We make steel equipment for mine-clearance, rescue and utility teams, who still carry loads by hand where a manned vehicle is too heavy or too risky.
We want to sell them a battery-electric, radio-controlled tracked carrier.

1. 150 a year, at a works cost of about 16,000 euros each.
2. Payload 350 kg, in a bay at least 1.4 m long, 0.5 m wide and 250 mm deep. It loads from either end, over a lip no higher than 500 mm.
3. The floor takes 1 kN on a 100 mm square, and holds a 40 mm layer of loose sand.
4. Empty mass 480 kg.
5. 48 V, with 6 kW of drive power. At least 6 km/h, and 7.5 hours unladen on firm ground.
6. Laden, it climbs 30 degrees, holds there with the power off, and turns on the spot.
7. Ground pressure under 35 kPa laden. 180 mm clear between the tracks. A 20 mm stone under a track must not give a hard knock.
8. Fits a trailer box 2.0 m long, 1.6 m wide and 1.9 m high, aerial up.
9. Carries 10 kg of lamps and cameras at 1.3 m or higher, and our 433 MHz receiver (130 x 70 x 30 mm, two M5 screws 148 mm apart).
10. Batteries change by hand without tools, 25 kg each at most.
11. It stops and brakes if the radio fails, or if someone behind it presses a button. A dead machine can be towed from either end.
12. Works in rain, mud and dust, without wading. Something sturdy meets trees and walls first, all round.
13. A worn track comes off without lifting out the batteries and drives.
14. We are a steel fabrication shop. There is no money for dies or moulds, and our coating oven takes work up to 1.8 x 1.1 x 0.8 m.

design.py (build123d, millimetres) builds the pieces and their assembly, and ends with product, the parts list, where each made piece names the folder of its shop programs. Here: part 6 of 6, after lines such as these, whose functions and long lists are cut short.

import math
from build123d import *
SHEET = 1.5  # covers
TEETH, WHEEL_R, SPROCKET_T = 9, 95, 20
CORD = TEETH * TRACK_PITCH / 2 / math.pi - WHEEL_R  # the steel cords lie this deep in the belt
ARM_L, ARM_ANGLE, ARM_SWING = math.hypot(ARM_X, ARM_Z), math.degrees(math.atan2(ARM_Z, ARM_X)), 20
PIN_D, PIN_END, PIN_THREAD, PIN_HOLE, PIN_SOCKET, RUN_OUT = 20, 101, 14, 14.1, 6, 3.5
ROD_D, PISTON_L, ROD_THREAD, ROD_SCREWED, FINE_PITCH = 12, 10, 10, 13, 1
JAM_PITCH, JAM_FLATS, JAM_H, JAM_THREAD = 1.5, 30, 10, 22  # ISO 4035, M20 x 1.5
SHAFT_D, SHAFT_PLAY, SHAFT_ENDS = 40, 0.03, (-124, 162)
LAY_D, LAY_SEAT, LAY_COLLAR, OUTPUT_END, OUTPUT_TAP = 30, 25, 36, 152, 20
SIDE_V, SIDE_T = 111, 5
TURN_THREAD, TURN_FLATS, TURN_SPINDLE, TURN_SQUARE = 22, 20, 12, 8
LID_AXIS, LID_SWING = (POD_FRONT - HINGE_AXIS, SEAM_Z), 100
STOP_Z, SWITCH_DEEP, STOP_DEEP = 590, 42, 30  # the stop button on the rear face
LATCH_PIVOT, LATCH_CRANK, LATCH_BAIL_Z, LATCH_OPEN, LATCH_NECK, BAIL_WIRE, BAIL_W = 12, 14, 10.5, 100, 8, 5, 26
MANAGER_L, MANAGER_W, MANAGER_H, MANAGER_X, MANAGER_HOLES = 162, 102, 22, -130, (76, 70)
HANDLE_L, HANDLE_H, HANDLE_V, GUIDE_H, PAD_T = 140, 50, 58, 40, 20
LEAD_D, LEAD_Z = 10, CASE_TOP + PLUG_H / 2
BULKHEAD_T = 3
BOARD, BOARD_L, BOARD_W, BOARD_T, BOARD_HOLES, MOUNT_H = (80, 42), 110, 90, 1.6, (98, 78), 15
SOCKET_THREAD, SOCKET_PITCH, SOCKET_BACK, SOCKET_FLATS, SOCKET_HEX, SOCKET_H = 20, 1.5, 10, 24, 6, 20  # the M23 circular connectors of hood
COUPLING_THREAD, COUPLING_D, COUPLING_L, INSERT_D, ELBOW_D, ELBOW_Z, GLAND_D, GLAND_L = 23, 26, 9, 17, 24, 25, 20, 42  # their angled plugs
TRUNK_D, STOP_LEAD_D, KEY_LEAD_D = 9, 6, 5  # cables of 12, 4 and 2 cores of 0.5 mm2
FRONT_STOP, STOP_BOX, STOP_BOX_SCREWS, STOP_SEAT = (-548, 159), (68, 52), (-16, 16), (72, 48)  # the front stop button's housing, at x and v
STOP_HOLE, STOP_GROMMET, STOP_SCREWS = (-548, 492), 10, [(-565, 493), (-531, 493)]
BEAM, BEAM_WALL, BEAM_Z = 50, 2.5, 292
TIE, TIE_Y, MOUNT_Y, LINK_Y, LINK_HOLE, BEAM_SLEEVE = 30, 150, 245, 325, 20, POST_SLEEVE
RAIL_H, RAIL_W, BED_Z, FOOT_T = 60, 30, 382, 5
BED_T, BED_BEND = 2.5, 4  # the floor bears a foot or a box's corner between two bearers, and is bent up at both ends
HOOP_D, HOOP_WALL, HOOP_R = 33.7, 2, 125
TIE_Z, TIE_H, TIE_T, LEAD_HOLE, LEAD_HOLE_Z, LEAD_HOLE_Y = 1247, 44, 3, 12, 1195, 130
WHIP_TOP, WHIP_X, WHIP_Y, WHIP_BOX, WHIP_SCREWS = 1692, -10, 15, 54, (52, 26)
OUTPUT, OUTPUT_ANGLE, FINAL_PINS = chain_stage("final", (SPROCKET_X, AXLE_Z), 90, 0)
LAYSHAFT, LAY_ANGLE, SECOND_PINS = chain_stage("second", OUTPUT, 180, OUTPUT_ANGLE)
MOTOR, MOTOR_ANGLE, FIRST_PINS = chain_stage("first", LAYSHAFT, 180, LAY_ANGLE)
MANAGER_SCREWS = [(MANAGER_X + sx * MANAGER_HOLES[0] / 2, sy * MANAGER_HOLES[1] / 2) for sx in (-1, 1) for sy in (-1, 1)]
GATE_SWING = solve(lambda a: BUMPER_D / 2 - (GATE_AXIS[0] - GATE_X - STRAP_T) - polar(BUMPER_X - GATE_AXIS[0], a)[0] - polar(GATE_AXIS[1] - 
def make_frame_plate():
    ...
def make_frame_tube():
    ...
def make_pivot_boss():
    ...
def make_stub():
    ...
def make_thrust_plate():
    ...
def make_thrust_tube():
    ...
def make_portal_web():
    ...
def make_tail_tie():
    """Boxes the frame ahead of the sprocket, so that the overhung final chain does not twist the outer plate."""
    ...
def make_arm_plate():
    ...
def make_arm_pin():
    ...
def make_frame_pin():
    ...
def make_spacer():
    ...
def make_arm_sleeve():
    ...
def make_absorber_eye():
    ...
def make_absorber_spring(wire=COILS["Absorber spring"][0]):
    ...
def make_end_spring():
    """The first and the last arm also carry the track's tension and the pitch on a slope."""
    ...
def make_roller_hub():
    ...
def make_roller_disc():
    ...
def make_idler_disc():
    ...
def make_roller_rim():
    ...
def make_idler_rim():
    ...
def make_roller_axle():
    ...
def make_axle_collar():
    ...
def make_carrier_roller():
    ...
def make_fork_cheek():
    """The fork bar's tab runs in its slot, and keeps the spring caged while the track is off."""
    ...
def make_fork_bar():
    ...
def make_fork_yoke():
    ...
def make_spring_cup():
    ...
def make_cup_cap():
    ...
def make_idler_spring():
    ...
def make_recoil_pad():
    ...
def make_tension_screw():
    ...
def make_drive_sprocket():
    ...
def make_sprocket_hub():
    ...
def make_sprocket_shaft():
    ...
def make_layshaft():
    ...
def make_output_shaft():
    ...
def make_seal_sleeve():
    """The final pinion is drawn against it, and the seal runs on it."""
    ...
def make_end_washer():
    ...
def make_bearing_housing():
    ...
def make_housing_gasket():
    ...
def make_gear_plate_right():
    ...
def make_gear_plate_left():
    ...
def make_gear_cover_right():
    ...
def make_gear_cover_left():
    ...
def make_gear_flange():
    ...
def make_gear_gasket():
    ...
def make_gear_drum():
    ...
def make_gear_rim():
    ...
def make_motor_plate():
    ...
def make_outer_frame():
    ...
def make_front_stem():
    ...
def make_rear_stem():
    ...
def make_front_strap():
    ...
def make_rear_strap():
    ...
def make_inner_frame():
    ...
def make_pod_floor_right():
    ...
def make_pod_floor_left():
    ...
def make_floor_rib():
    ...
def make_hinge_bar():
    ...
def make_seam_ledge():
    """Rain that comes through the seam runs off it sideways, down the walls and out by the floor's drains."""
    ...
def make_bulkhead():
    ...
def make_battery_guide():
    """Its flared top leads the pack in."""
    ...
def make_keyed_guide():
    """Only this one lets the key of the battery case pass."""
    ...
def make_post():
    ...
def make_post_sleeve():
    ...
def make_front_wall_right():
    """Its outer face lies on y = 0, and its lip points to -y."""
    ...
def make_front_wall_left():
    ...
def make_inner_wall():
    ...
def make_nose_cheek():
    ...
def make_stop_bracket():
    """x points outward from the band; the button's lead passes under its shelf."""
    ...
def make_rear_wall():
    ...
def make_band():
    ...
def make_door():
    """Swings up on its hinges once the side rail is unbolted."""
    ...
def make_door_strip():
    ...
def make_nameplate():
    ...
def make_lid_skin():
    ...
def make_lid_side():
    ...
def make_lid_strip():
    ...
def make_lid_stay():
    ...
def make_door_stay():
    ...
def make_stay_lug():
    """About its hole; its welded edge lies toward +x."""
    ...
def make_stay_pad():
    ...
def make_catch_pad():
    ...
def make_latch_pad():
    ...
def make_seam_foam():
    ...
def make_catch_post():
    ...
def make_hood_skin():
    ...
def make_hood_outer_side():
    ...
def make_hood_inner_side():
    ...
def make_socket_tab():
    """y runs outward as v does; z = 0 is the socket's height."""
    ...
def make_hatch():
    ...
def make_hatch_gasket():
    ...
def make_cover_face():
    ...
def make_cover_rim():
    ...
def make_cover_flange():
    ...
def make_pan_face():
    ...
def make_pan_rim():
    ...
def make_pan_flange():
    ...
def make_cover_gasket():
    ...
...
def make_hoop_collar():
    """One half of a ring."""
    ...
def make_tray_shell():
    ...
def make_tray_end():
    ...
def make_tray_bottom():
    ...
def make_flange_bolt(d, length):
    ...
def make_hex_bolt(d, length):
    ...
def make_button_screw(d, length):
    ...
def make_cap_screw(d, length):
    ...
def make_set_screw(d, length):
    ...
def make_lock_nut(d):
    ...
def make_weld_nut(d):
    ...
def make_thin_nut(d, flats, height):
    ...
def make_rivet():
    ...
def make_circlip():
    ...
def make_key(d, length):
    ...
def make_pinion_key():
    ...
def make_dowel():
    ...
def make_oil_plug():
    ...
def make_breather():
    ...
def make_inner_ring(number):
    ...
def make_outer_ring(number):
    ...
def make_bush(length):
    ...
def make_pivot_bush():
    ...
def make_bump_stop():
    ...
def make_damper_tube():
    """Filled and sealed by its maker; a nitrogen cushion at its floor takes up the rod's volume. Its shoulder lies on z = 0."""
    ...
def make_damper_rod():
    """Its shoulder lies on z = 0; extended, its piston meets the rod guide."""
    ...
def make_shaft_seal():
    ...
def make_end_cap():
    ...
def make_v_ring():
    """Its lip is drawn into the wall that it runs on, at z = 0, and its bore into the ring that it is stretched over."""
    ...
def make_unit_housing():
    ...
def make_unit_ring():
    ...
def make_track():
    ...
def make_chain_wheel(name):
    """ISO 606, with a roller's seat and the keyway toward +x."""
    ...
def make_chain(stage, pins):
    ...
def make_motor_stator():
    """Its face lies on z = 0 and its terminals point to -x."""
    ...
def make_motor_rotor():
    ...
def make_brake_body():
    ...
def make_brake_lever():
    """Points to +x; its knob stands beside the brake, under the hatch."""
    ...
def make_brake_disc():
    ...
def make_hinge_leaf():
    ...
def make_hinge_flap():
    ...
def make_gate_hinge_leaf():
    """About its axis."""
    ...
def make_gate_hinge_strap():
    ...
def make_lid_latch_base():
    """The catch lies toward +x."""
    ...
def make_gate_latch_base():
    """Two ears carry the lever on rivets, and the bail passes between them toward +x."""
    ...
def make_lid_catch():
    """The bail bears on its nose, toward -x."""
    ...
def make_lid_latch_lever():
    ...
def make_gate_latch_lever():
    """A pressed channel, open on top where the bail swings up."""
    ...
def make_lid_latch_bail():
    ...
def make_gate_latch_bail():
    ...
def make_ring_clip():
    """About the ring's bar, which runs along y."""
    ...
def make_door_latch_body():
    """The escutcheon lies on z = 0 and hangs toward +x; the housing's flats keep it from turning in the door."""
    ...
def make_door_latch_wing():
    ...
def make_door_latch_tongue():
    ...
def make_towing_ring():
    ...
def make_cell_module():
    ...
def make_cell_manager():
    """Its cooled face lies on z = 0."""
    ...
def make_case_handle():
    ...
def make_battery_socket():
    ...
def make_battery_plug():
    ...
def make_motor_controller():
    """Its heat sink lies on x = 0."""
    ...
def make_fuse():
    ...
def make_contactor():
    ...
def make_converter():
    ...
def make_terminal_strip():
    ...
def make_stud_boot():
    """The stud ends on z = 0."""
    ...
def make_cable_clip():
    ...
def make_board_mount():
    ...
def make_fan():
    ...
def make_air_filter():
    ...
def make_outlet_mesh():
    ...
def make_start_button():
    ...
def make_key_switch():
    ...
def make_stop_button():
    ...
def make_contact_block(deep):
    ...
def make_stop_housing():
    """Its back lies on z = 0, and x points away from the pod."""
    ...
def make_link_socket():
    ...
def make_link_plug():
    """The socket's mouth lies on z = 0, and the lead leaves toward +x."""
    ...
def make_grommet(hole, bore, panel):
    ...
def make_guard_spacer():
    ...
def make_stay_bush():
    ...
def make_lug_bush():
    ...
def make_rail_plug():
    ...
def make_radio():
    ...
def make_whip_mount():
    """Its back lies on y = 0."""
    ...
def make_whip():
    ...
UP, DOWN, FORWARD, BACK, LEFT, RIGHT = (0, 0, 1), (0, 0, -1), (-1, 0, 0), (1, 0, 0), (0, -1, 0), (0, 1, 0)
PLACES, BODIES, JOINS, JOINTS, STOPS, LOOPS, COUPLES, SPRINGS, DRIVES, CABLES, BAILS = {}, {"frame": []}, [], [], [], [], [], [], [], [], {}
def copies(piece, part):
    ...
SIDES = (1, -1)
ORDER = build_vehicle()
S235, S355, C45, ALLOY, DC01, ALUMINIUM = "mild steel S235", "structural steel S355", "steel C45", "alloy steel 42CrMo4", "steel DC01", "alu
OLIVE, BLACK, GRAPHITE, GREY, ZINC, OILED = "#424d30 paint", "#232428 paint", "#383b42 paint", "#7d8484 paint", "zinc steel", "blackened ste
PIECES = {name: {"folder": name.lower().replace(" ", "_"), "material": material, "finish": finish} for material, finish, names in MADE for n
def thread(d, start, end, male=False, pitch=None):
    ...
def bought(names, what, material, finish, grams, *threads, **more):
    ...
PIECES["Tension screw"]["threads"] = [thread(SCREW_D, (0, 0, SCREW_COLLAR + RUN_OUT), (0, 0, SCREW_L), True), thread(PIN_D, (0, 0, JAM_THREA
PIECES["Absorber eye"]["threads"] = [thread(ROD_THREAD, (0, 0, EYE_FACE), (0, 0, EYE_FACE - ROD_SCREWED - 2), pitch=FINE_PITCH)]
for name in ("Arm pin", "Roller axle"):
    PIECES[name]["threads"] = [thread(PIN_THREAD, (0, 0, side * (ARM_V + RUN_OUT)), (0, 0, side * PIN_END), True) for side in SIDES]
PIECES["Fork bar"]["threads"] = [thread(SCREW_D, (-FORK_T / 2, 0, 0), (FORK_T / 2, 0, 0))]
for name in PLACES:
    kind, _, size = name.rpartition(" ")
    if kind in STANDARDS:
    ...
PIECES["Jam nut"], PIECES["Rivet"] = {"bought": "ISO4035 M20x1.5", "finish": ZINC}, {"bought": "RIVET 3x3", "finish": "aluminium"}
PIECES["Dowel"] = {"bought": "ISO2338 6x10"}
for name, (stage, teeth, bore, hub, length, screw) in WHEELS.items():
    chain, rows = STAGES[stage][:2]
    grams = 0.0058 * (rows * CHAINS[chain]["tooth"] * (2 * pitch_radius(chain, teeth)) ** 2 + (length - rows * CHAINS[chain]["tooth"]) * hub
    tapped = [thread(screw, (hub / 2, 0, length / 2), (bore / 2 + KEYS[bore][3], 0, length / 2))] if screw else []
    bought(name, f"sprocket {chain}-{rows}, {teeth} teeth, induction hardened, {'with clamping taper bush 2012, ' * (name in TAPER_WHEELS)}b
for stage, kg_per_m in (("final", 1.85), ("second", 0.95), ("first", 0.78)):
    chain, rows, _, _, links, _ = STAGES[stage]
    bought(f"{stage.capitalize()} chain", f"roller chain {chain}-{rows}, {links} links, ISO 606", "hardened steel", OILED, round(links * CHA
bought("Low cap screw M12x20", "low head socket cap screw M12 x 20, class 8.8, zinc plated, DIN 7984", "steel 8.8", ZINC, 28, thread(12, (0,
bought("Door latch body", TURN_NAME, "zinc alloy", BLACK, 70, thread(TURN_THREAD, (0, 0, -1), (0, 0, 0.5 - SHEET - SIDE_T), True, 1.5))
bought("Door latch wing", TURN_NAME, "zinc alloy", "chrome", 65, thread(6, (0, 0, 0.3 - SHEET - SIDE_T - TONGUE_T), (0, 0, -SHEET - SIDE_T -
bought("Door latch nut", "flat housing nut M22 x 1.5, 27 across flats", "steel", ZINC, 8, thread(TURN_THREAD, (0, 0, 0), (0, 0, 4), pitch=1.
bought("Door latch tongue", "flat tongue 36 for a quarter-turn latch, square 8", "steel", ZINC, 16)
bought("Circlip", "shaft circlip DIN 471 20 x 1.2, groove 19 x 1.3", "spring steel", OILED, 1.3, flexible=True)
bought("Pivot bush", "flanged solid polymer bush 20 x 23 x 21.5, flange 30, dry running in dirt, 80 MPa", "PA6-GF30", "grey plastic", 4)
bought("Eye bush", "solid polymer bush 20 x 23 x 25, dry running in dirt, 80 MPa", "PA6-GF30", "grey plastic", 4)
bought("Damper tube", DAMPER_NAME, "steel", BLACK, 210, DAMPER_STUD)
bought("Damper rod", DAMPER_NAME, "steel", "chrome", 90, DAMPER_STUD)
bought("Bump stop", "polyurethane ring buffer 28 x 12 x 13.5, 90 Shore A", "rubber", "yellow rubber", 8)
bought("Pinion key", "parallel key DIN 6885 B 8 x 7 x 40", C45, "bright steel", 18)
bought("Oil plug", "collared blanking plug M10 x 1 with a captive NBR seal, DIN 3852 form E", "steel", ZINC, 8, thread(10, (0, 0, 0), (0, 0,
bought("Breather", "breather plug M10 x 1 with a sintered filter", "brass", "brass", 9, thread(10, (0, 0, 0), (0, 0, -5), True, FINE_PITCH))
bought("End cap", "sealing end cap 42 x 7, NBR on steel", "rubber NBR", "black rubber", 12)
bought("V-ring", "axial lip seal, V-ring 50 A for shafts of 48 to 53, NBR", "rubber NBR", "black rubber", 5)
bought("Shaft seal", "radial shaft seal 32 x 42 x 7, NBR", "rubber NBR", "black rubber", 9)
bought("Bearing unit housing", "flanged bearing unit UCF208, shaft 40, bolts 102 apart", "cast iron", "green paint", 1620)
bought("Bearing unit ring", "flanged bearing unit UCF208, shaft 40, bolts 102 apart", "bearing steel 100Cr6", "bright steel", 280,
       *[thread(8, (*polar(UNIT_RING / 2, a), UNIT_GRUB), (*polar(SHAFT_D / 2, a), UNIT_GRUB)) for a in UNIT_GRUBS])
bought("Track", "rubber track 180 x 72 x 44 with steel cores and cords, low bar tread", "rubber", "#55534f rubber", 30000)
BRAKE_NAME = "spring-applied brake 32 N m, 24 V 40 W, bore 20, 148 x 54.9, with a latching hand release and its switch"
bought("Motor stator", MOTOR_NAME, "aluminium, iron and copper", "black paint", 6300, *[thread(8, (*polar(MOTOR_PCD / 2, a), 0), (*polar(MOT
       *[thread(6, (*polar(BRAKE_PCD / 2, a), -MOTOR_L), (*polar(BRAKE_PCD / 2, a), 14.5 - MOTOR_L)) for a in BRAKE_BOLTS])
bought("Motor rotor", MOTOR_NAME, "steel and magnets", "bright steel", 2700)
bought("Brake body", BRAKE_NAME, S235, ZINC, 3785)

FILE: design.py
bought("Brake lever", BRAKE_NAME, S235, "red paint", 150)
bought("Brake disc", BRAKE_NAME, "steel hub, aluminium disc with linings", "black plastic", 415)
bought("Hinge leaf, Hinge flap", "surface hinge 58 x 46 with a heel that stops it at 105 degrees", "steel", BLACK, 45)
bought("Gate hinge leaf, Gate hinge strap", "tailgate strap hinge 110, bolt-on leaf and weld-on strap", S235, BLACK, 270)
for kind, finishes, masses in (("Lid", (ZINC, "black plastic", ZINC), (55, 70, 35)), ("Gate", (BLACK, BLACK, BLACK), (50, 45, 35))):
    for part, finish, grams in zip(("base", "lever", "bail"), finishes, masses):
        bought(f"{kind} latch {part}", f"adjustable pull-action toggle latch 1600 N, {'flanged' if kind == 'Lid' else 'narrow'} base", "steel", finish, grams)
bought("Lid catch", "catch block for a toggle latch 1600 N, flanged", "steel", ZINC, 70)
RING_NAME = "weld-on towing ring 2 t: forged ring 14 x 80 x 92 in a weldable clip"
bought("Ring clip", RING_NAME, S355, BLACK, 190)
bought("Towing ring", RING_NAME, "alloy steel", GRAPHITE, 300)
bought("Cell module", "lithium-ion module 13S, 48 V 72 Ah, prismatic cells with bus bars, and 14 cell taps and two thermistors on an 18-pole socket", "aluminium-cased cells", "#2f62b8 plastic", 19000)
bought("Cell manager", "battery management and protection unit 13S, 48 V 200 A continuous, 400 A for 10 s, with cell tap and thermistor inputs", "aluminium", "red paint", 700,
       *[thread(5, (x - MANAGER_X, y, 0), (x - MANAGER_X, y, -11)) for x, y in MANAGER_SCREWS])
bought("Case handle", "bridge handle 140, tapped M5", "PA6-GF30", "black plastic", 65, *[thread(5, (side * HANDLE_L / 2, 0, 0), (side * HANDLE_L / 2, 0, 13)) for side in SIDES])
bought("Battery socket, Battery plug", "keyed two-pole battery connector pair, 600 V 230 A", "PC", "grey plastic", 150)
bought("Motor controller", "brushless motor controller 48 V, 80 A continuous, 200 A peak, Hall inputs, key input with precharge, enable input, ready output, 3 A contactor and brake outputs with 47 V clamps, IP66", "aluminium", "aluminium", 1700)
bought("Fuse", "bolt-down fuse 58 V 200 A in a covered holder, with a 5 A tap", "PA6-GF30", "black plastic", 110)
bought("Contactor", "sealed DC contactor 48 V 250 A, coil 24 V 6 W", "PA6-GF30", "black plastic", 380)
bought("Converter", "sealed DC converter 48 V to 24 V, 5 A", "aluminium", "aluminium", 260)
bought("Terminal strip", "push-in terminal block, 24 groups of 6 poles, with jumpers, 1.5 mm2, 17 A", "PA6", "grey plastic", 120)
bought("Stud boot", "insulating boot for a 14 mm stud and a 10 mm lead", "rubber", "black rubber", 2)
bought("Cable clip", f"P-clip for a {STOP_LEAD_D} mm cable, hole 5.5", "stainless steel 304", "bright steel", 3)
bought("Outlet mesh", "woven wire mesh 127 x 127, 0.8 mm openings, 58% open to air", "stainless steel 304", "grey steel", 13)
bought("Board mount", "rubber buffer 15 x 15, M4 stud and M4 hole", "rubber", "black rubber", 7, thread(4, (0, 0, 0), (0, 0, -6), True), thread(4, (0, 0, MOUNT_H), (0, 0, MOUNT_H - 6)))
bought("Fan", "axial fan 127 x 127 x 38, 24 V 12 W, 290 m3/h, with a plug-in lead", "PBT-GF30", "black plastic", 310)
bought("Air filter", "open-cell filter mat 127 x 127 x 4.5", "foam", "black foam", 3)
PANEL_THREAD = thread(22, (0, 0, -1), (0, 0, -14), True, 1.5)
bought("Start button", "push button head 22 mm, momentary, green, IP66", "PA6", "#1f9a4a plastic", 25, PANEL_THREAD)
bought("Key switch", "key switch head 22 mm, 2 positions, maintained, IP66", "PA6", "black plastic", 40, PANEL_THREAD)
bought("Stop button", "emergency stop button 22 mm, 40 mm head, twist release", "PA6", "red plastic", 45, PANEL_THREAD)
bought("Contact block", "contact block with fixing nut for 22 mm heads, 1 NO + 1 NC, 60 V 6 A", "PA6", "black plastic", 30, thread(22, (0, 0, 0), (0, 0, 15), pitch=1.5))
bought("Stop contacts", "flat contact block with fixing nut for 22 mm heads, 2 NC, positive opening, 60 V 6 A", "PA6", "black plastic", 30, thread(22, (0, 0, 0), (0, 0, 15), pitch=1.5))
bought("Link socket", "circular connector M23, 12 poles, 150 V 7 A, keyed, IP67, panel thread M20 x 1.5", "brass", "nickel", 45,
       thread(SOCKET_THREAD, (0, 0, 0), (0, 0, -SOCKET_BACK), True, SOCKET_PITCH), thread(COUPLING_THREAD, (0, 0, SOCKET_HEX + 2), (0, 0, SOCKET_H), True, FINE_PITCH))
bought("Link plug", "angled circular cable plug M23, 12 poles, 150 V 7 A, keyed, IP67, for cables of 7 to 12 mm", "zinc alloy", "nickel", 120,
       thread(COUPLING_THREAD, (0, 0, -COUPLING_L), (0, 0, 0), pitch=FINE_PITCH))
bought("Lead grommet", "rubber grommet for a 14 mm hole, bore 10, 3 mm panel", "rubber", "black rubber", 1)
bought("Radio grommet", "rubber grommet for a 9 mm hole, bore 5, 6.5 mm panel", "rubber", "black rubber", 1)
bought("Stop grommet", f"rubber grommet for a {STOP_GROMMET} mm hole, bore {STOP_LEAD_D}, 6.5 mm panel", "rubber", "black rubber", 1)
bought("Stop housing", "surface housing 68 x 68 x 52 for a 22 mm head, with 2 NC contacts, positive opening, 60 V 6 A, IP66, lead entry and two M5 bushes in its back", "PC", "yellow plastic", 130,
       thread(22, (0, 0, STOP_BOX[1]), (0, 0, STOP_BOX[1] - 15), pitch=1.5), *[thread(5, (0, y, 0), (0, y, 9)) for y in STOP_BOX_SCREWS])
bought("Beam grommet", f"split rubber grommet for a 20 mm hole, bore {TRUNK_D}, 2.5 mm panel", "rubber", "black rubber", 2)
bought("Hoop grommet", "rubber grommet for a 12 mm hole, bore 9, 4 mm panel", "rubber", "black rubber", 1)
bought("Blind grommet", "closed rubber grommet for a 9 mm hole, 6.5 mm panel", "rubber", "black rubber", 1)
bought("Guard spacer", "aluminium round spacer M5 x 10, plain, outside 10", "aluminium", "aluminium", 1.5)
bought("Stay bush", "steel spacer sleeve 8 x 5.3 x 5", "steel", ZINC, 1.1)
bought("Lug bush", "steel spacer sleeve 8 x 5.3 x 3.5", "steel", ZINC, 0.8)
bought("Rail plug", "tube end plug or cap, plug for tube dia. 16 x 1-2", "polyethylene", "black plastic", 1)
bought("Radio", "radio control receiver 433 MHz, 24 V 3 W, RS-485, sealed", "aluminium", "aluminium", 280)
bought("Whip mount", "antenna mount with a UHF socket, tapped M5", "aluminium", BLACK, 160, thread(16, (WHIP_X, -WHIP_Y, WHIP_BOX / 2), (WHIP_X, -WHIP_Y, WHIP_BOX / 2 + 10), True, 1),
       *[thread(5, (sx * WHIP_SCREWS[0] / 2, 0, sz * WHIP_SCREWS[1] / 2), (sx * WHIP_SCREWS[0] / 2, -9, sz * WHIP_SCREWS[1] / 2)) for sx in SIDES for sz in SIDES])
bought("Whip", "whip antenna 433 MHz, 420 long, UHF plug", "stainless steel 304", OILED, 70, thread(16, (0, 0, 0), (0, 0, 11), pitch=1))


if __name__ == "__main__":
    assembly = Compound(children=[
        *copies("Cross beam", make_cross_beam()),  # Cross beam
        *copies("Platform tie", make_platform_tie()),  # Platform tie
        *copies("End plate", make_end_plate()),  # End plate
        *copies("Beam sleeve", make_beam_sleeve()),  # Beam sleeve
        *copies("Frame plate", make_frame_plate()),  # Frame plate
        *copies("Frame tube", make_frame_tube()),  # Frame tube
        *copies("Thrust plate", make_thrust_plate()),  # Thrust plate
        *copies("Thrust tube", make_thrust_tube()),  # Thrust tube
        *copies("Portal web", make_portal_web()),  # Portal web
        *copies("Tail tie", make_tail_tie()),  # Tail tie
        *copies("Spacer", make_spacer()),  # Spacer
        *copies("Pivot boss", make_pivot_boss()),  # Pivot boss
        *copies("Stub", make_stub()),  # Stub
        *copies("Absorber eye", make_absorber_eye()),  # Absorber eye
        *copies("End spring", make_end_spring()),  # End spring
        *copies("Frame pin", make_frame_pin()),  # Frame pin
        *copies("Arm pin", make_arm_pin()),  # Arm pin
        *copies("Roller hub", make_roller_hub()),  # Roller hub
        *copies("Roller disc", make_roller_disc()),  # Roller disc
        *copies("Roller rim", make_roller_rim()),  # Roller rim
        *copies("Roller axle", make_roller_axle()),  # Roller axle
        *copies("Axle collar", make_axle_collar()),  # Axle collar
        *copies("Arm plate", make_arm_plate()),  # Arm plate
        *copies("Arm sleeve", make_arm_sleeve()),  # Arm sleeve
        *copies("Absorber spring", make_absorber_spring()),  # Absorber spring
        *copies("Tension screw", make_tension_screw()),  # Tension screw
        *copies("Fork bar", make_fork_bar()),  # Fork bar
        *copies("Idler spring", make_idler_spring()),  # Idler spring
        *copies("Fork yoke", make_fork_yoke()),  # Fork yoke
        *copies("Spring cup", make_spring_cup()),  # Spring cup
        *copies("Cup cap", make_cup_cap()),  # Cup cap
        *copies("Recoil pad", make_recoil_pad()),  # Recoil pad
        *copies("Idler disc", make_idler_disc()),  # Idler disc
        *copies("Idler rim", make_idler_rim()),  # Idler rim
        *copies("Fork cheek", make_fork_cheek()),  # Fork cheek
        *copies("Carrier roller", make_carrier_roller()),  # Carrier roller
        *copies("Sprocket shaft", make_sprocket_shaft()),  # Sprocket shaft
        *copies("Sprocket hub", make_sprocket_hub()),  # Sprocket hub
        *copies("Drive sprocket", make_drive_sprocket()),  # Drive sprocket
        *copies("Pod floor left", make_pod_floor_left()),  # Pod floor left
        *copies("Outer frame", make_outer_frame()),  # Outer frame
        *copies("Inner frame", make_inner_frame()),  # Inner frame
        *copies("Floor rib", make_floor_rib()),  # Floor rib
        *copies("Hinge bar", make_hinge_bar()),  # Hinge bar
        *copies("Bulkhead", make_bulkhead()),  # Bulkhead
        *copies("Seam ledge", make_seam_ledge()),  # Seam ledge
        *copies("Keyed guide", make_keyed_guide()),  # Keyed guide
        *copies("Battery guide", make_battery_guide()),  # Battery guide
        *copies("Control board", make_control_board()),  # Control board
        *copies("Gear plate right", make_gear_plate_right()),  # Gear plate right
        *copies("Gear drum", make_gear_drum()),  # Gear drum
        *copies("Motor plate", make_motor_plate()),  # Motor plate
        *copies("Gear rim", make_gear_rim()),  # Gear rim
        *copies("Gear flange", make_gear_flange()),  # Gear flange
        *copies("Housing gasket", make_housing_gasket()),  # Housing gasket
        *copies("Bearing housing", make_bearing_housing()),  # Bearing housing
        *copies("Layshaft", make_layshaft()),  # Layshaft
        *copies("Output shaft", make_output_shaft()),  # Output shaft
        *copies("Gear gasket", make_gear_gasket()),  # Gear gasket
        *copies("Gear cover left", make_gear_cover_left()),  # Gear cover left
        *copies("Seal sleeve", make_seal_sleeve()),  # Seal sleeve
        *copies("Inner wall", make_inner_wall()),  # Inner wall
        *copies("Band", make_band()),  # Band
        *copies("Post", make_post()),  # Post
        *copies("Post sleeve", make_post_sleeve()),  # Post sleeve
        *copies("Front stem", make_front_stem()),  # Front stem
        *copies("Front strap", make_front_strap()),  # Front strap
        *copies("Rear stem", make_rear_stem()),  # Rear stem
        *copies("Rear strap", make_rear_strap()),  # Rear strap
        *copies("Stay lug", make_stay_lug()),  # Stay lug
        *copies("Front wall left", make_front_wall_left()),  # Front wall left
        *copies("Nose cheek", make_nose_cheek()),  # Nose cheek
        *copies("Stop bracket", make_stop_bracket()),  # Stop bracket
        *copies("Rear wall", make_rear_wall()),  # Rear wall
        *copies("Door", make_door()),  # Door
        *copies("Door strip", make_door_strip()),  # Door strip
        *copies("Nameplate", make_nameplate()),  # Nameplate
        *copies("Door stay", make_door_stay()),  # Door stay
        *copies("Hood skin", make_hood_skin()),  # Hood skin
        *copies("Latch pad", make_latch_pad()),  # Latch pad
        *copies("Hood outer side", make_hood_outer_side()),  # Hood outer side
        *copies("Hood inner side", make_hood_inner_side()),  # Hood inner side
        *copies("Louvre plate", make_louvre_plate()),  # Louvre plate
        *copies("Socket tab", make_socket_tab()),  # Socket tab
        *copies("Seam foam", make_seam_foam()),  # Seam foam
        *copies("Hatch gasket", make_hatch_gasket()),  # Hatch gasket
        *copies("Hatch", make_hatch()),  # Hatch
        *copies("End washer", make_end_washer()),  # End washer
        *copies("Cover gasket", make_cover_gasket()),  # Cover gasket
        *copies("Pan flange", make_pan_flange()),  # Pan flange
        *copies("Pan rim", make_pan_rim()),  # Pan rim
        *copies("Pan face", make_pan_face()),  # Pan face
        *copies("Cover flange", make_cover_flange()),  # Cover flange
        *copies("Cover rim", make_cover_rim()),  # Cover rim
        *copies("Cover face", make_cover_face()),  # Cover face
        *copies("Case tray", make_case_tray()),  # Case tray
        *copies("Case side", make_case_side()),  # Case side
        *copies("Case key", make_case_key()),  # Case key
        *copies("Case cover", make_case_cover()),  # Case cover
        *copies("Lid skin", make_lid_skin()),  # Lid skin
        *copies("Catch pad", make_catch_pad()),  # Catch pad
        *copies("Lid side", make_lid_side()),  # Lid side
        *copies("Lid strip", make_lid_strip()),  # Lid strip
        *copies("Stay pad", make_stay_pad()),  # Stay pad
        *copies("Lid pad", make_lid_pad()),  # Lid pad
        *copies("Lid stay", make_lid_stay()),  # Lid stay
        *copies("Pod floor right", make_pod_floor_right()),  # Pod floor right
        *copies("Gear plate left", make_gear_plate_left()),  # Gear plate left
        *copies("Gear cover right", make_gear_cover_right()),  # Gear cover right
        *copies("Front wall right", make_front_wall_right()),  # Front wall right
        *copies("Bottom rail", make_bottom_rail()),  # Bottom rail
        *copies("Bearer", make_bearer()),  # Bearer
        *copies("Body floor", make_body_floor()),  # Body floor
        *copies("Body foot", make_body_foot()),  # Body foot
        *copies("Stanchion", make_stanchion()),  # Stanchion
        *copies("Top rail", make_top_rail()),  # Top rail
        *copies("Body side", make_body_side()),  # Body side
        *copies("Sill web", make_sill_web()),  # Sill web
        *copies("Sill", make_sill()),  # Sill
        *copies("Sill cap", make_sill_cap()),  # Sill cap
        *copies("Gate buffer", make_gate_buffer()),  # Gate buffer
        *copies("Gate top rail", make_gate_top_rail()),  # Gate top rail
        *copies("Catch post", make_catch_post()),  # Catch post
        *copies("Gate stile", make_gate_stile()),  # Gate stile
        *copies("Gate rib", make_gate_rib()),  # Gate rib
        *copies("Gate low rail", make_gate_low_rail()),  # Gate low rail
        *copies("Gate pad", make_gate_pad()),  # Gate pad
        *copies("Gate sheet", make_gate_sheet()),  # Gate sheet
        *copies("Bumper bow", make_bumper_bow()),  # Bumper bow
        *copies("Bumper horn", make_bumper_horn()),  # Bumper horn
        *copies("Bumper bracket left", make_bumper_bracket_left()),  # Bumper bracket left
        *copies("Bumper bracket right", make_bumper_bracket_right()),  # Bumper bracket right
        *copies("Bumper rail", make_bumper_rail()),  # Bumper rail
        *copies("Rail tab", make_rail_tab()),  # Rail tab
        *copies("Rail ear", make_rail_ear()),  # Rail ear
        *copies("Hoop", make_hoop()),  # Hoop
        *copies("Hoop tie", make_hoop_tie()),  # Hoop tie
        *copies("Arch shelf", make_arch_shelf()),  # Arch shelf
        *copies("Leg gusset", make_leg_gusset()),  # Leg gusset
        *copies("Shelf rail", make_shelf_rail()),  # Shelf rail
        *copies("Tray shell", make_tray_shell()),  # Tray shell
        *copies("Tray end", make_tray_end()),  # Tray end
        *copies("Hoop collar", make_hoop_collar()),  # Hoop collar
        *copies("Tray bottom", make_tray_bottom()),  # Tray bottom
        *copies("Arch foot", make_arch_foot()),  # Arch foot
        *copies("Foot gusset", make_foot_gusset()),  # Foot gusset
        *copies("Vent box", make_vent_box()),  # Vent box
        *copies("Guard left", make_guard_left()),  # Guard left
        *copies("Guard right", make_guard_right()),  # Guard right
        *copies("Beam grommet", make_grommet(LINK_HOLE, TRUNK_D + 0.2, BEAM_WALL)),  # Beam grommet
        *copies("Pivot bush", make_pivot_bush()),  # Pivot bush
        *copies("Eye bush", make_bush(25)),  # Eye bush
        *copies("Bump stop", make_bump_stop()),  # Bump stop
        *copies("Damper tube", make_damper_tube()),  # Damper tube
        *copies("Damper rod", make_damper_rod()),  # Damper rod
        *copies("Circlip", make_circlip()),  # Circlip
        *copies("Bearing 6204 inner ring", make_inner_ring(6204)),  # Bearing 6204 inner ring
        *copies("Bearing 6204 outer ring", make_outer_ring(6204)),  # Bearing 6204 outer ring
        *copies("Jam nut", make_thin_nut(PIN_D, JAM_FLATS, JAM_H)),  # Jam nut
        *copies("Bearing 6004 inner ring", make_inner_ring(6004)),  # Bearing 6004 inner ring
        *copies("Bearing 6004 outer ring", make_outer_ring(6004)),  # Bearing 6004 outer ring
        *copies("Parallel key 12x8x80", make_key(SHAFT_D, 80)),  # Parallel key 12x8x80
        *copies("Bearing unit ring", make_unit_ring()),  # Bearing unit ring
        *copies("Bearing unit housing", make_unit_housing()),  # Bearing unit housing
        *copies("Track", make_track()),  # Track
        *copies("Lead grommet", make_grommet(LEAD_D + 4, LEAD_D, BULKHEAD_T)),  # Lead grommet
        *copies("Converter", make_converter()),  # Converter
        *copies("Terminal strip", make_terminal_strip()),  # Terminal strip
        *copies("Motor controller", make_motor_controller()),  # Motor controller
        *copies("Fuse", make_fuse()),  # Fuse
        *copies("Contactor", make_contactor()),  # Contactor

        *copies("Stud boot", make_stud_boot()),  # Stud boot
        *copies("Link socket", make_link_socket()),  # Link socket
        *copies("Board mount", make_board_mount()),  # Board mount
        *copies("Dowel", make_dowel()),  # Dowel
        *copies("End cap", make_end_cap()),  # End cap
        *copies("Parallel key 8x7x28", make_key(LAY_D, 28)),  # Parallel key 8x7x28
        *copies("Layshaft wheel", make_chain_wheel("Layshaft wheel")),  # Layshaft wheel
        *copies("Layshaft pinion", make_chain_wheel("Layshaft pinion")),  # Layshaft pinion
        *copies("Output wheel", make_chain_wheel("Output wheel")),  # Output wheel
        *copies("Bearing 6205 inner ring", make_inner_ring(6205)),  # Bearing 6205 inner ring
        *copies("Bearing 6205 outer ring", make_outer_ring(6205)),  # Bearing 6205 outer ring
        *copies("Second chain", make_chain("second", SECOND_PINS)),  # Second chain
        *copies("Motor stator", make_motor_stator()),  # Motor stator
        *copies("Motor rotor", make_motor_rotor()),  # Motor rotor
        *copies("Motor pinion", make_chain_wheel("Motor pinion")),  # Motor pinion
        *copies("First chain", make_chain("first", FIRST_PINS)),  # First chain
        *copies("Shaft seal", make_shaft_seal()),  # Shaft seal
        *copies("Oil plug", make_oil_plug()),  # Oil plug
        *copies("Breather", make_breather()),  # Breather
        *copies("Brake lever", make_brake_lever()),  # Brake lever
        *copies("Brake body", make_brake_body()),  # Brake body
        *copies("Brake disc", make_brake_disc()),  # Brake disc
        *copies("Radio grommet", make_grommet(9, 5.2, SIDE_T + SHEET)),  # Radio grommet
        *copies("Rivet", make_rivet()),  # Rivet
        *copies("Hinge leaf", make_hinge_leaf()),  # Hinge leaf
        *copies("Hinge flap", make_hinge_flap()),  # Hinge flap
        *copies("Lug bush", make_lug_bush()),  # Lug bush
        *copies("Outlet mesh", make_outlet_mesh()),  # Outlet mesh
        *copies("Cable clip", make_cable_clip()),  # Cable clip
        *copies("Start button", make_start_button()),  # Start button
        *copies("Contact block", make_contact_block(SWITCH_DEEP)),  # Contact block
        *copies("Key switch", make_key_switch()),  # Key switch
        *copies("Stop button", make_stop_button()),  # Stop button
        *copies("Stop contacts", make_contact_block(STOP_DEEP)),  # Stop contacts
        *copies("Stop housing", make_stop_housing()),  # Stop housing
        *copies("Stop grommet", make_grommet(STOP_GROMMET, STOP_LEAD_D + 0.2, SIDE_T + SHEET)),  # Stop grommet
        *copies("Link plug", make_link_plug()),  # Link plug
        *copies("V-ring", make_v_ring()),  # V-ring
        *copies("Parallel key 12x8x36", make_key(40, 36)),  # Parallel key 12x8x36
        *copies("Pinion key", make_pinion_key()),  # Pinion key
        *copies("Final wheel", make_chain_wheel("Final wheel")),  # Final wheel
        *copies("Final pinion", make_chain_wheel("Final pinion")),  # Final pinion
        *copies("Final chain", make_chain("final", FINAL_PINS)),  # Final chain
        *copies("Cell module", make_cell_module()),  # Cell module
        *copies("Case handle", make_case_handle()),  # Case handle
        *copies("Cell manager", make_cell_manager()),  # Cell manager
        *copies("Battery socket", make_battery_socket()),  # Battery socket
        *copies("Battery plug", make_battery_plug()),  # Battery plug
        *copies("Lid catch", make_lid_catch()),  # Lid catch
        *copies("Stay bush", make_stay_bush()),  # Stay bush
        *copies("Lid latch base", make_lid_latch_base()),  # Lid latch base
        *copies("Lid latch lever", make_lid_latch_lever()),  # Lid latch lever
        *copies("Lid latch bail", make_lid_latch_bail()),  # Lid latch bail
        *copies("Blind grommet", make_grommet(9, 0, SIDE_T + SHEET)),  # Blind grommet
        *copies("Ring clip", make_ring_clip()),  # Ring clip
        *copies("Towing ring", make_towing_ring()),  # Towing ring
        *copies("Gate hinge leaf", make_gate_hinge_leaf()),  # Gate hinge leaf
        *copies("Gate hinge strap", make_gate_hinge_strap()),  # Gate hinge strap
        *copies("Gate latch base", make_gate_latch_base()),  # Gate latch base
        *copies("Gate latch lever", make_gate_latch_lever()),  # Gate latch lever
        *copies("Gate latch bail", make_gate_latch_bail()),  # Gate latch bail
        *copies("Rail plug", make_rail_plug()),  # Rail plug
        *copies("Hoop grommet", make_grommet(LEAD_HOLE, 9, 2 * HOOP_WALL)),  # Hoop grommet
        *copies("Radio", make_radio()),  # Radio
        *copies("Whip mount", make_whip_mount()),  # Whip mount
        *copies("Whip", make_whip()),  # Whip
        *copies("Fan", make_fan()),  # Fan
        *copies("Air filter", make_air_filter()),  # Air filter
        *copies("Guard spacer", make_guard_spacer()),  # Guard spacer
        *copies("Black bolt M10x16", make_flange_bolt(10, 16)),  # Black bolt M10x16
        *copies("Black bolt M8x16", make_flange_bolt(8, 16)),  # Black bolt M8x16
        *copies("Black bolt M8x20", make_flange_bolt(8, 20)),  # Black bolt M8x20
        *copies("Black bolt M8x25", make_flange_bolt(8, 25)),  # Black bolt M8x25
        *copies("Black screw M5x10", make_button_screw(5, 10)),  # Black screw M5x10
        *copies("Black screw M5x12", make_button_screw(5, 12)),  # Black screw M5x12
        *copies("Black screw M5x8", make_button_screw(5, 8)),  # Black screw M5x8
        *copies("Button screw M4x6", make_button_screw(4, 6)),  # Button screw M4x6
        *copies("Button screw M5x10", make_button_screw(5, 10)),  # Button screw M5x10
        *copies("Button screw M5x12", make_button_screw(5, 12)),  # Button screw M5x12
        *copies("Button screw M5x20", make_button_screw(5, 20)),  # Button screw M5x20
        *copies("Button screw M5x35", make_button_screw(5, 35)),  # Button screw M5x35
        *copies("Cap screw M4x50", make_cap_screw(4, 50)),  # Cap screw M4x50
        *copies("Cap screw M5x16", make_cap_screw(5, 16)),  # Cap screw M5x16
        *copies("Cap screw M6x65", make_cap_screw(6, 65)),  # Cap screw M6x65
        *copies("Low cap screw M12x20", make_cap_screw(12, 20)),  # Low cap screw M12x20
        *copies("Flange bolt M10x16", make_flange_bolt(10, 16)),  # Flange bolt M10x16
        *copies("Flange bolt M10x25", make_flange_bolt(10, 25)),  # Flange bolt M10x25
        *copies("Flange bolt M10x30", make_flange_bolt(10, 30)),  # Flange bolt M10x30
        *copies("Flange bolt M10x65", make_flange_bolt(10, 65)),  # Flange bolt M10x65
        *copies("Flange bolt M12x20", make_flange_bolt(12, 20)),  # Flange bolt M12x20
        *copies("Flange bolt M12x30", make_flange_bolt(12, 30)),  # Flange bolt M12x30
        *copies("Flange bolt M12x55", make_flange_bolt(12, 55)),  # Flange bolt M12x55
        *copies("Flange bolt M5x10", make_flange_bolt(5, 10)),  # Flange bolt M5x10
        *copies("Flange bolt M5x8", make_flange_bolt(5, 8)),  # Flange bolt M5x8
        *copies("Flange bolt M6x16", make_flange_bolt(6, 16)),  # Flange bolt M6x16
        *copies("Flange bolt M8x16", make_flange_bolt(8, 16)),  # Flange bolt M8x16
        *copies("Flange bolt M8x20", make_flange_bolt(8, 20)),  # Flange bolt M8x20
        *copies("Hex bolt M14x40", make_hex_bolt(14, 40)),  # Hex bolt M14x40
        *copies("Lock nut M14", make_lock_nut(14)),  # Lock nut M14
        *copies("Lock nut M5", make_lock_nut(5)),  # Lock nut M5
        *copies("Set screw M6x6", make_set_screw(6, 6)),  # Set screw M6x6
        *copies("Set screw M8x10", make_set_screw(8, 10)),  # Set screw M8x10
        *copies("Set screw M8x6", make_set_screw(8, 6)),  # Set screw M8x6
        *copies("Weld nut M10", make_weld_nut(10)),  # Weld nut M10
        *copies("Weld nut M4", make_weld_nut(4)),  # Weld nut M4
        *copies("Weld nut M5", make_weld_nut(5)),  # Weld nut M5
        *copies("Weld nut M6", make_weld_nut(6)),  # Weld nut M6
        *copies("Weld nut M8", make_weld_nut(8)),  # Weld nut M8
        *copies("Door latch body", make_door_latch_body()),  # Door latch body
        *copies("Door latch wing", make_door_latch_wing()),  # Door latch wing
        *copies("Door latch nut", make_thin_nut(TURN_THREAD, 27, 4)),  # Door latch nut
        *copies("Thin nut M6", make_thin_nut(6, 10, 3)),  # Thin nut M6
        *copies("Door latch tongue", make_door_latch_tongue()),  # Door latch tongue
    ])

    RUN = 700
    TURNED = math.degrees(RUN / (WHEEL_R + CORD))
    LATCHES = [name for name in BAILS if name.startswith(("front gate", "left lid"))]
    ARMS = [j["name"] for j in JOINTS if " arm " in j["name"]]

    product = {
        "name": "Tracked unmanned carrier",
        "yearly": 150,
        "pieces": PIECES,
        "bodies": BODIES,
        "joins": JOINS,
        "joints": JOINTS,
        "stops": STOPS,
        "loops": LOOPS,
        "couples": COUPLES,
        "springs": SPRINGS,
        "drives": DRIVES,
        "tools": [{"on": "Body floor-1", "at": [0, 0, BED_Z + BED_T], "payload_kg": 350}],
        "rolls": {"along": list(FORWARD), "wheels": []},
        # Each pod has two rails, both from its own pack, so its key, or the loss of its pack, opens its contactor and closes its brake.
        # 48 V, 65 A rated and 200 A peak (the controller's limit), on 25 mm2 silicone leads: cell module, 200 A management unit, 230 A connector, 200 A fuse, 250 A contactor, controller, and back.
        #   The management unit reads 14 cell taps and two thermistors by a cable of its own.
        #   The controller drives the motor by three 25 mm2 phase leads, and reads its Hall sensors and thermistor by a fourth cable.
        #   The fuse's 5 A tap goes through the key switch to the converter and to the controller's key input, which charges its capacitors before it closes the contactor.
        # 24 V, 5 A, from the converter: the fan (0.5 A), the control board and radio on the left (0.2 A), and, through a contact of each stop button, the pod's contactor coil (0.25 A) and brake (1.67 A).
        #   The controller switches the returns of both coils; it lifts the brake only while it is enabled and has torque, and stays off while the hand release's switch is open.
        #   Each pod's front and rear stop buttons are in series, and any of the four cuts the coils of both pods. They have no freewheel diode but 47 V clamps in the controller, so the brakes close in about 50 ms.
        # The control board in the left pod feeds the radio and reads it by RS-485. It reads the start buttons, both stop loops and both controllers' ready outputs,
        #   and gives each controller throttle, direction and enable; it drops both enables when either ready, either loop or the radio fails.
        # All small cables meet on the terminal block (22 nets on the left). The hood's plug carries key, start, both stop contacts and fan (10 poles);
        #   the link carries ground, start, both stop loops out and back, and the right controller's four signals (10 poles).
        #   Each stop loop carries 1.9 A, and the key up to 2 A at the pack's voltage: hood, link, stop and key cables have 0.5 mm2 cores for 90 C, on 7 A contacts.
        "cables": CABLES,
        "order": ORDER,
        "show": [
            {"move": {"roll": RUN, "left track": TURNED, "right track": TURNED}, "seconds": 1.5},
            {"move": {name: ARM_SWING for name in ARMS if name[-1] in "12"}, "seconds": 0.4},
            {"move": {name: ARM_SWING * (name[-1] in "34") for name in ARMS}, "seconds": 0.4},
            {"move": {name: 0 for name in ARMS} | {"left track": TURNED - 200, "right track": TURNED + 200}, "seconds": 1},
            {"move": {f"{name} {part}": angle for name in LATCHES for part, angle in (("lever", LATCH_OPEN), ("bail", BAILS[name][0]))}, "seconds": 0.6},
            {"move": {f"{name} bail": BAILS[name][1] for name in LATCHES}, "seconds": 0.3},
            {"move": {"front gate": GATE_SWING, "left lid": LID_SWING}, "seconds": 1.8},
        ],
        "carries": [{"on": ["Body floor-1"], "newtons": 3430}],
        "spec": {"grams": 480000, "volts": 48, "watts": 6000, "run_hours": 7.5},
    }
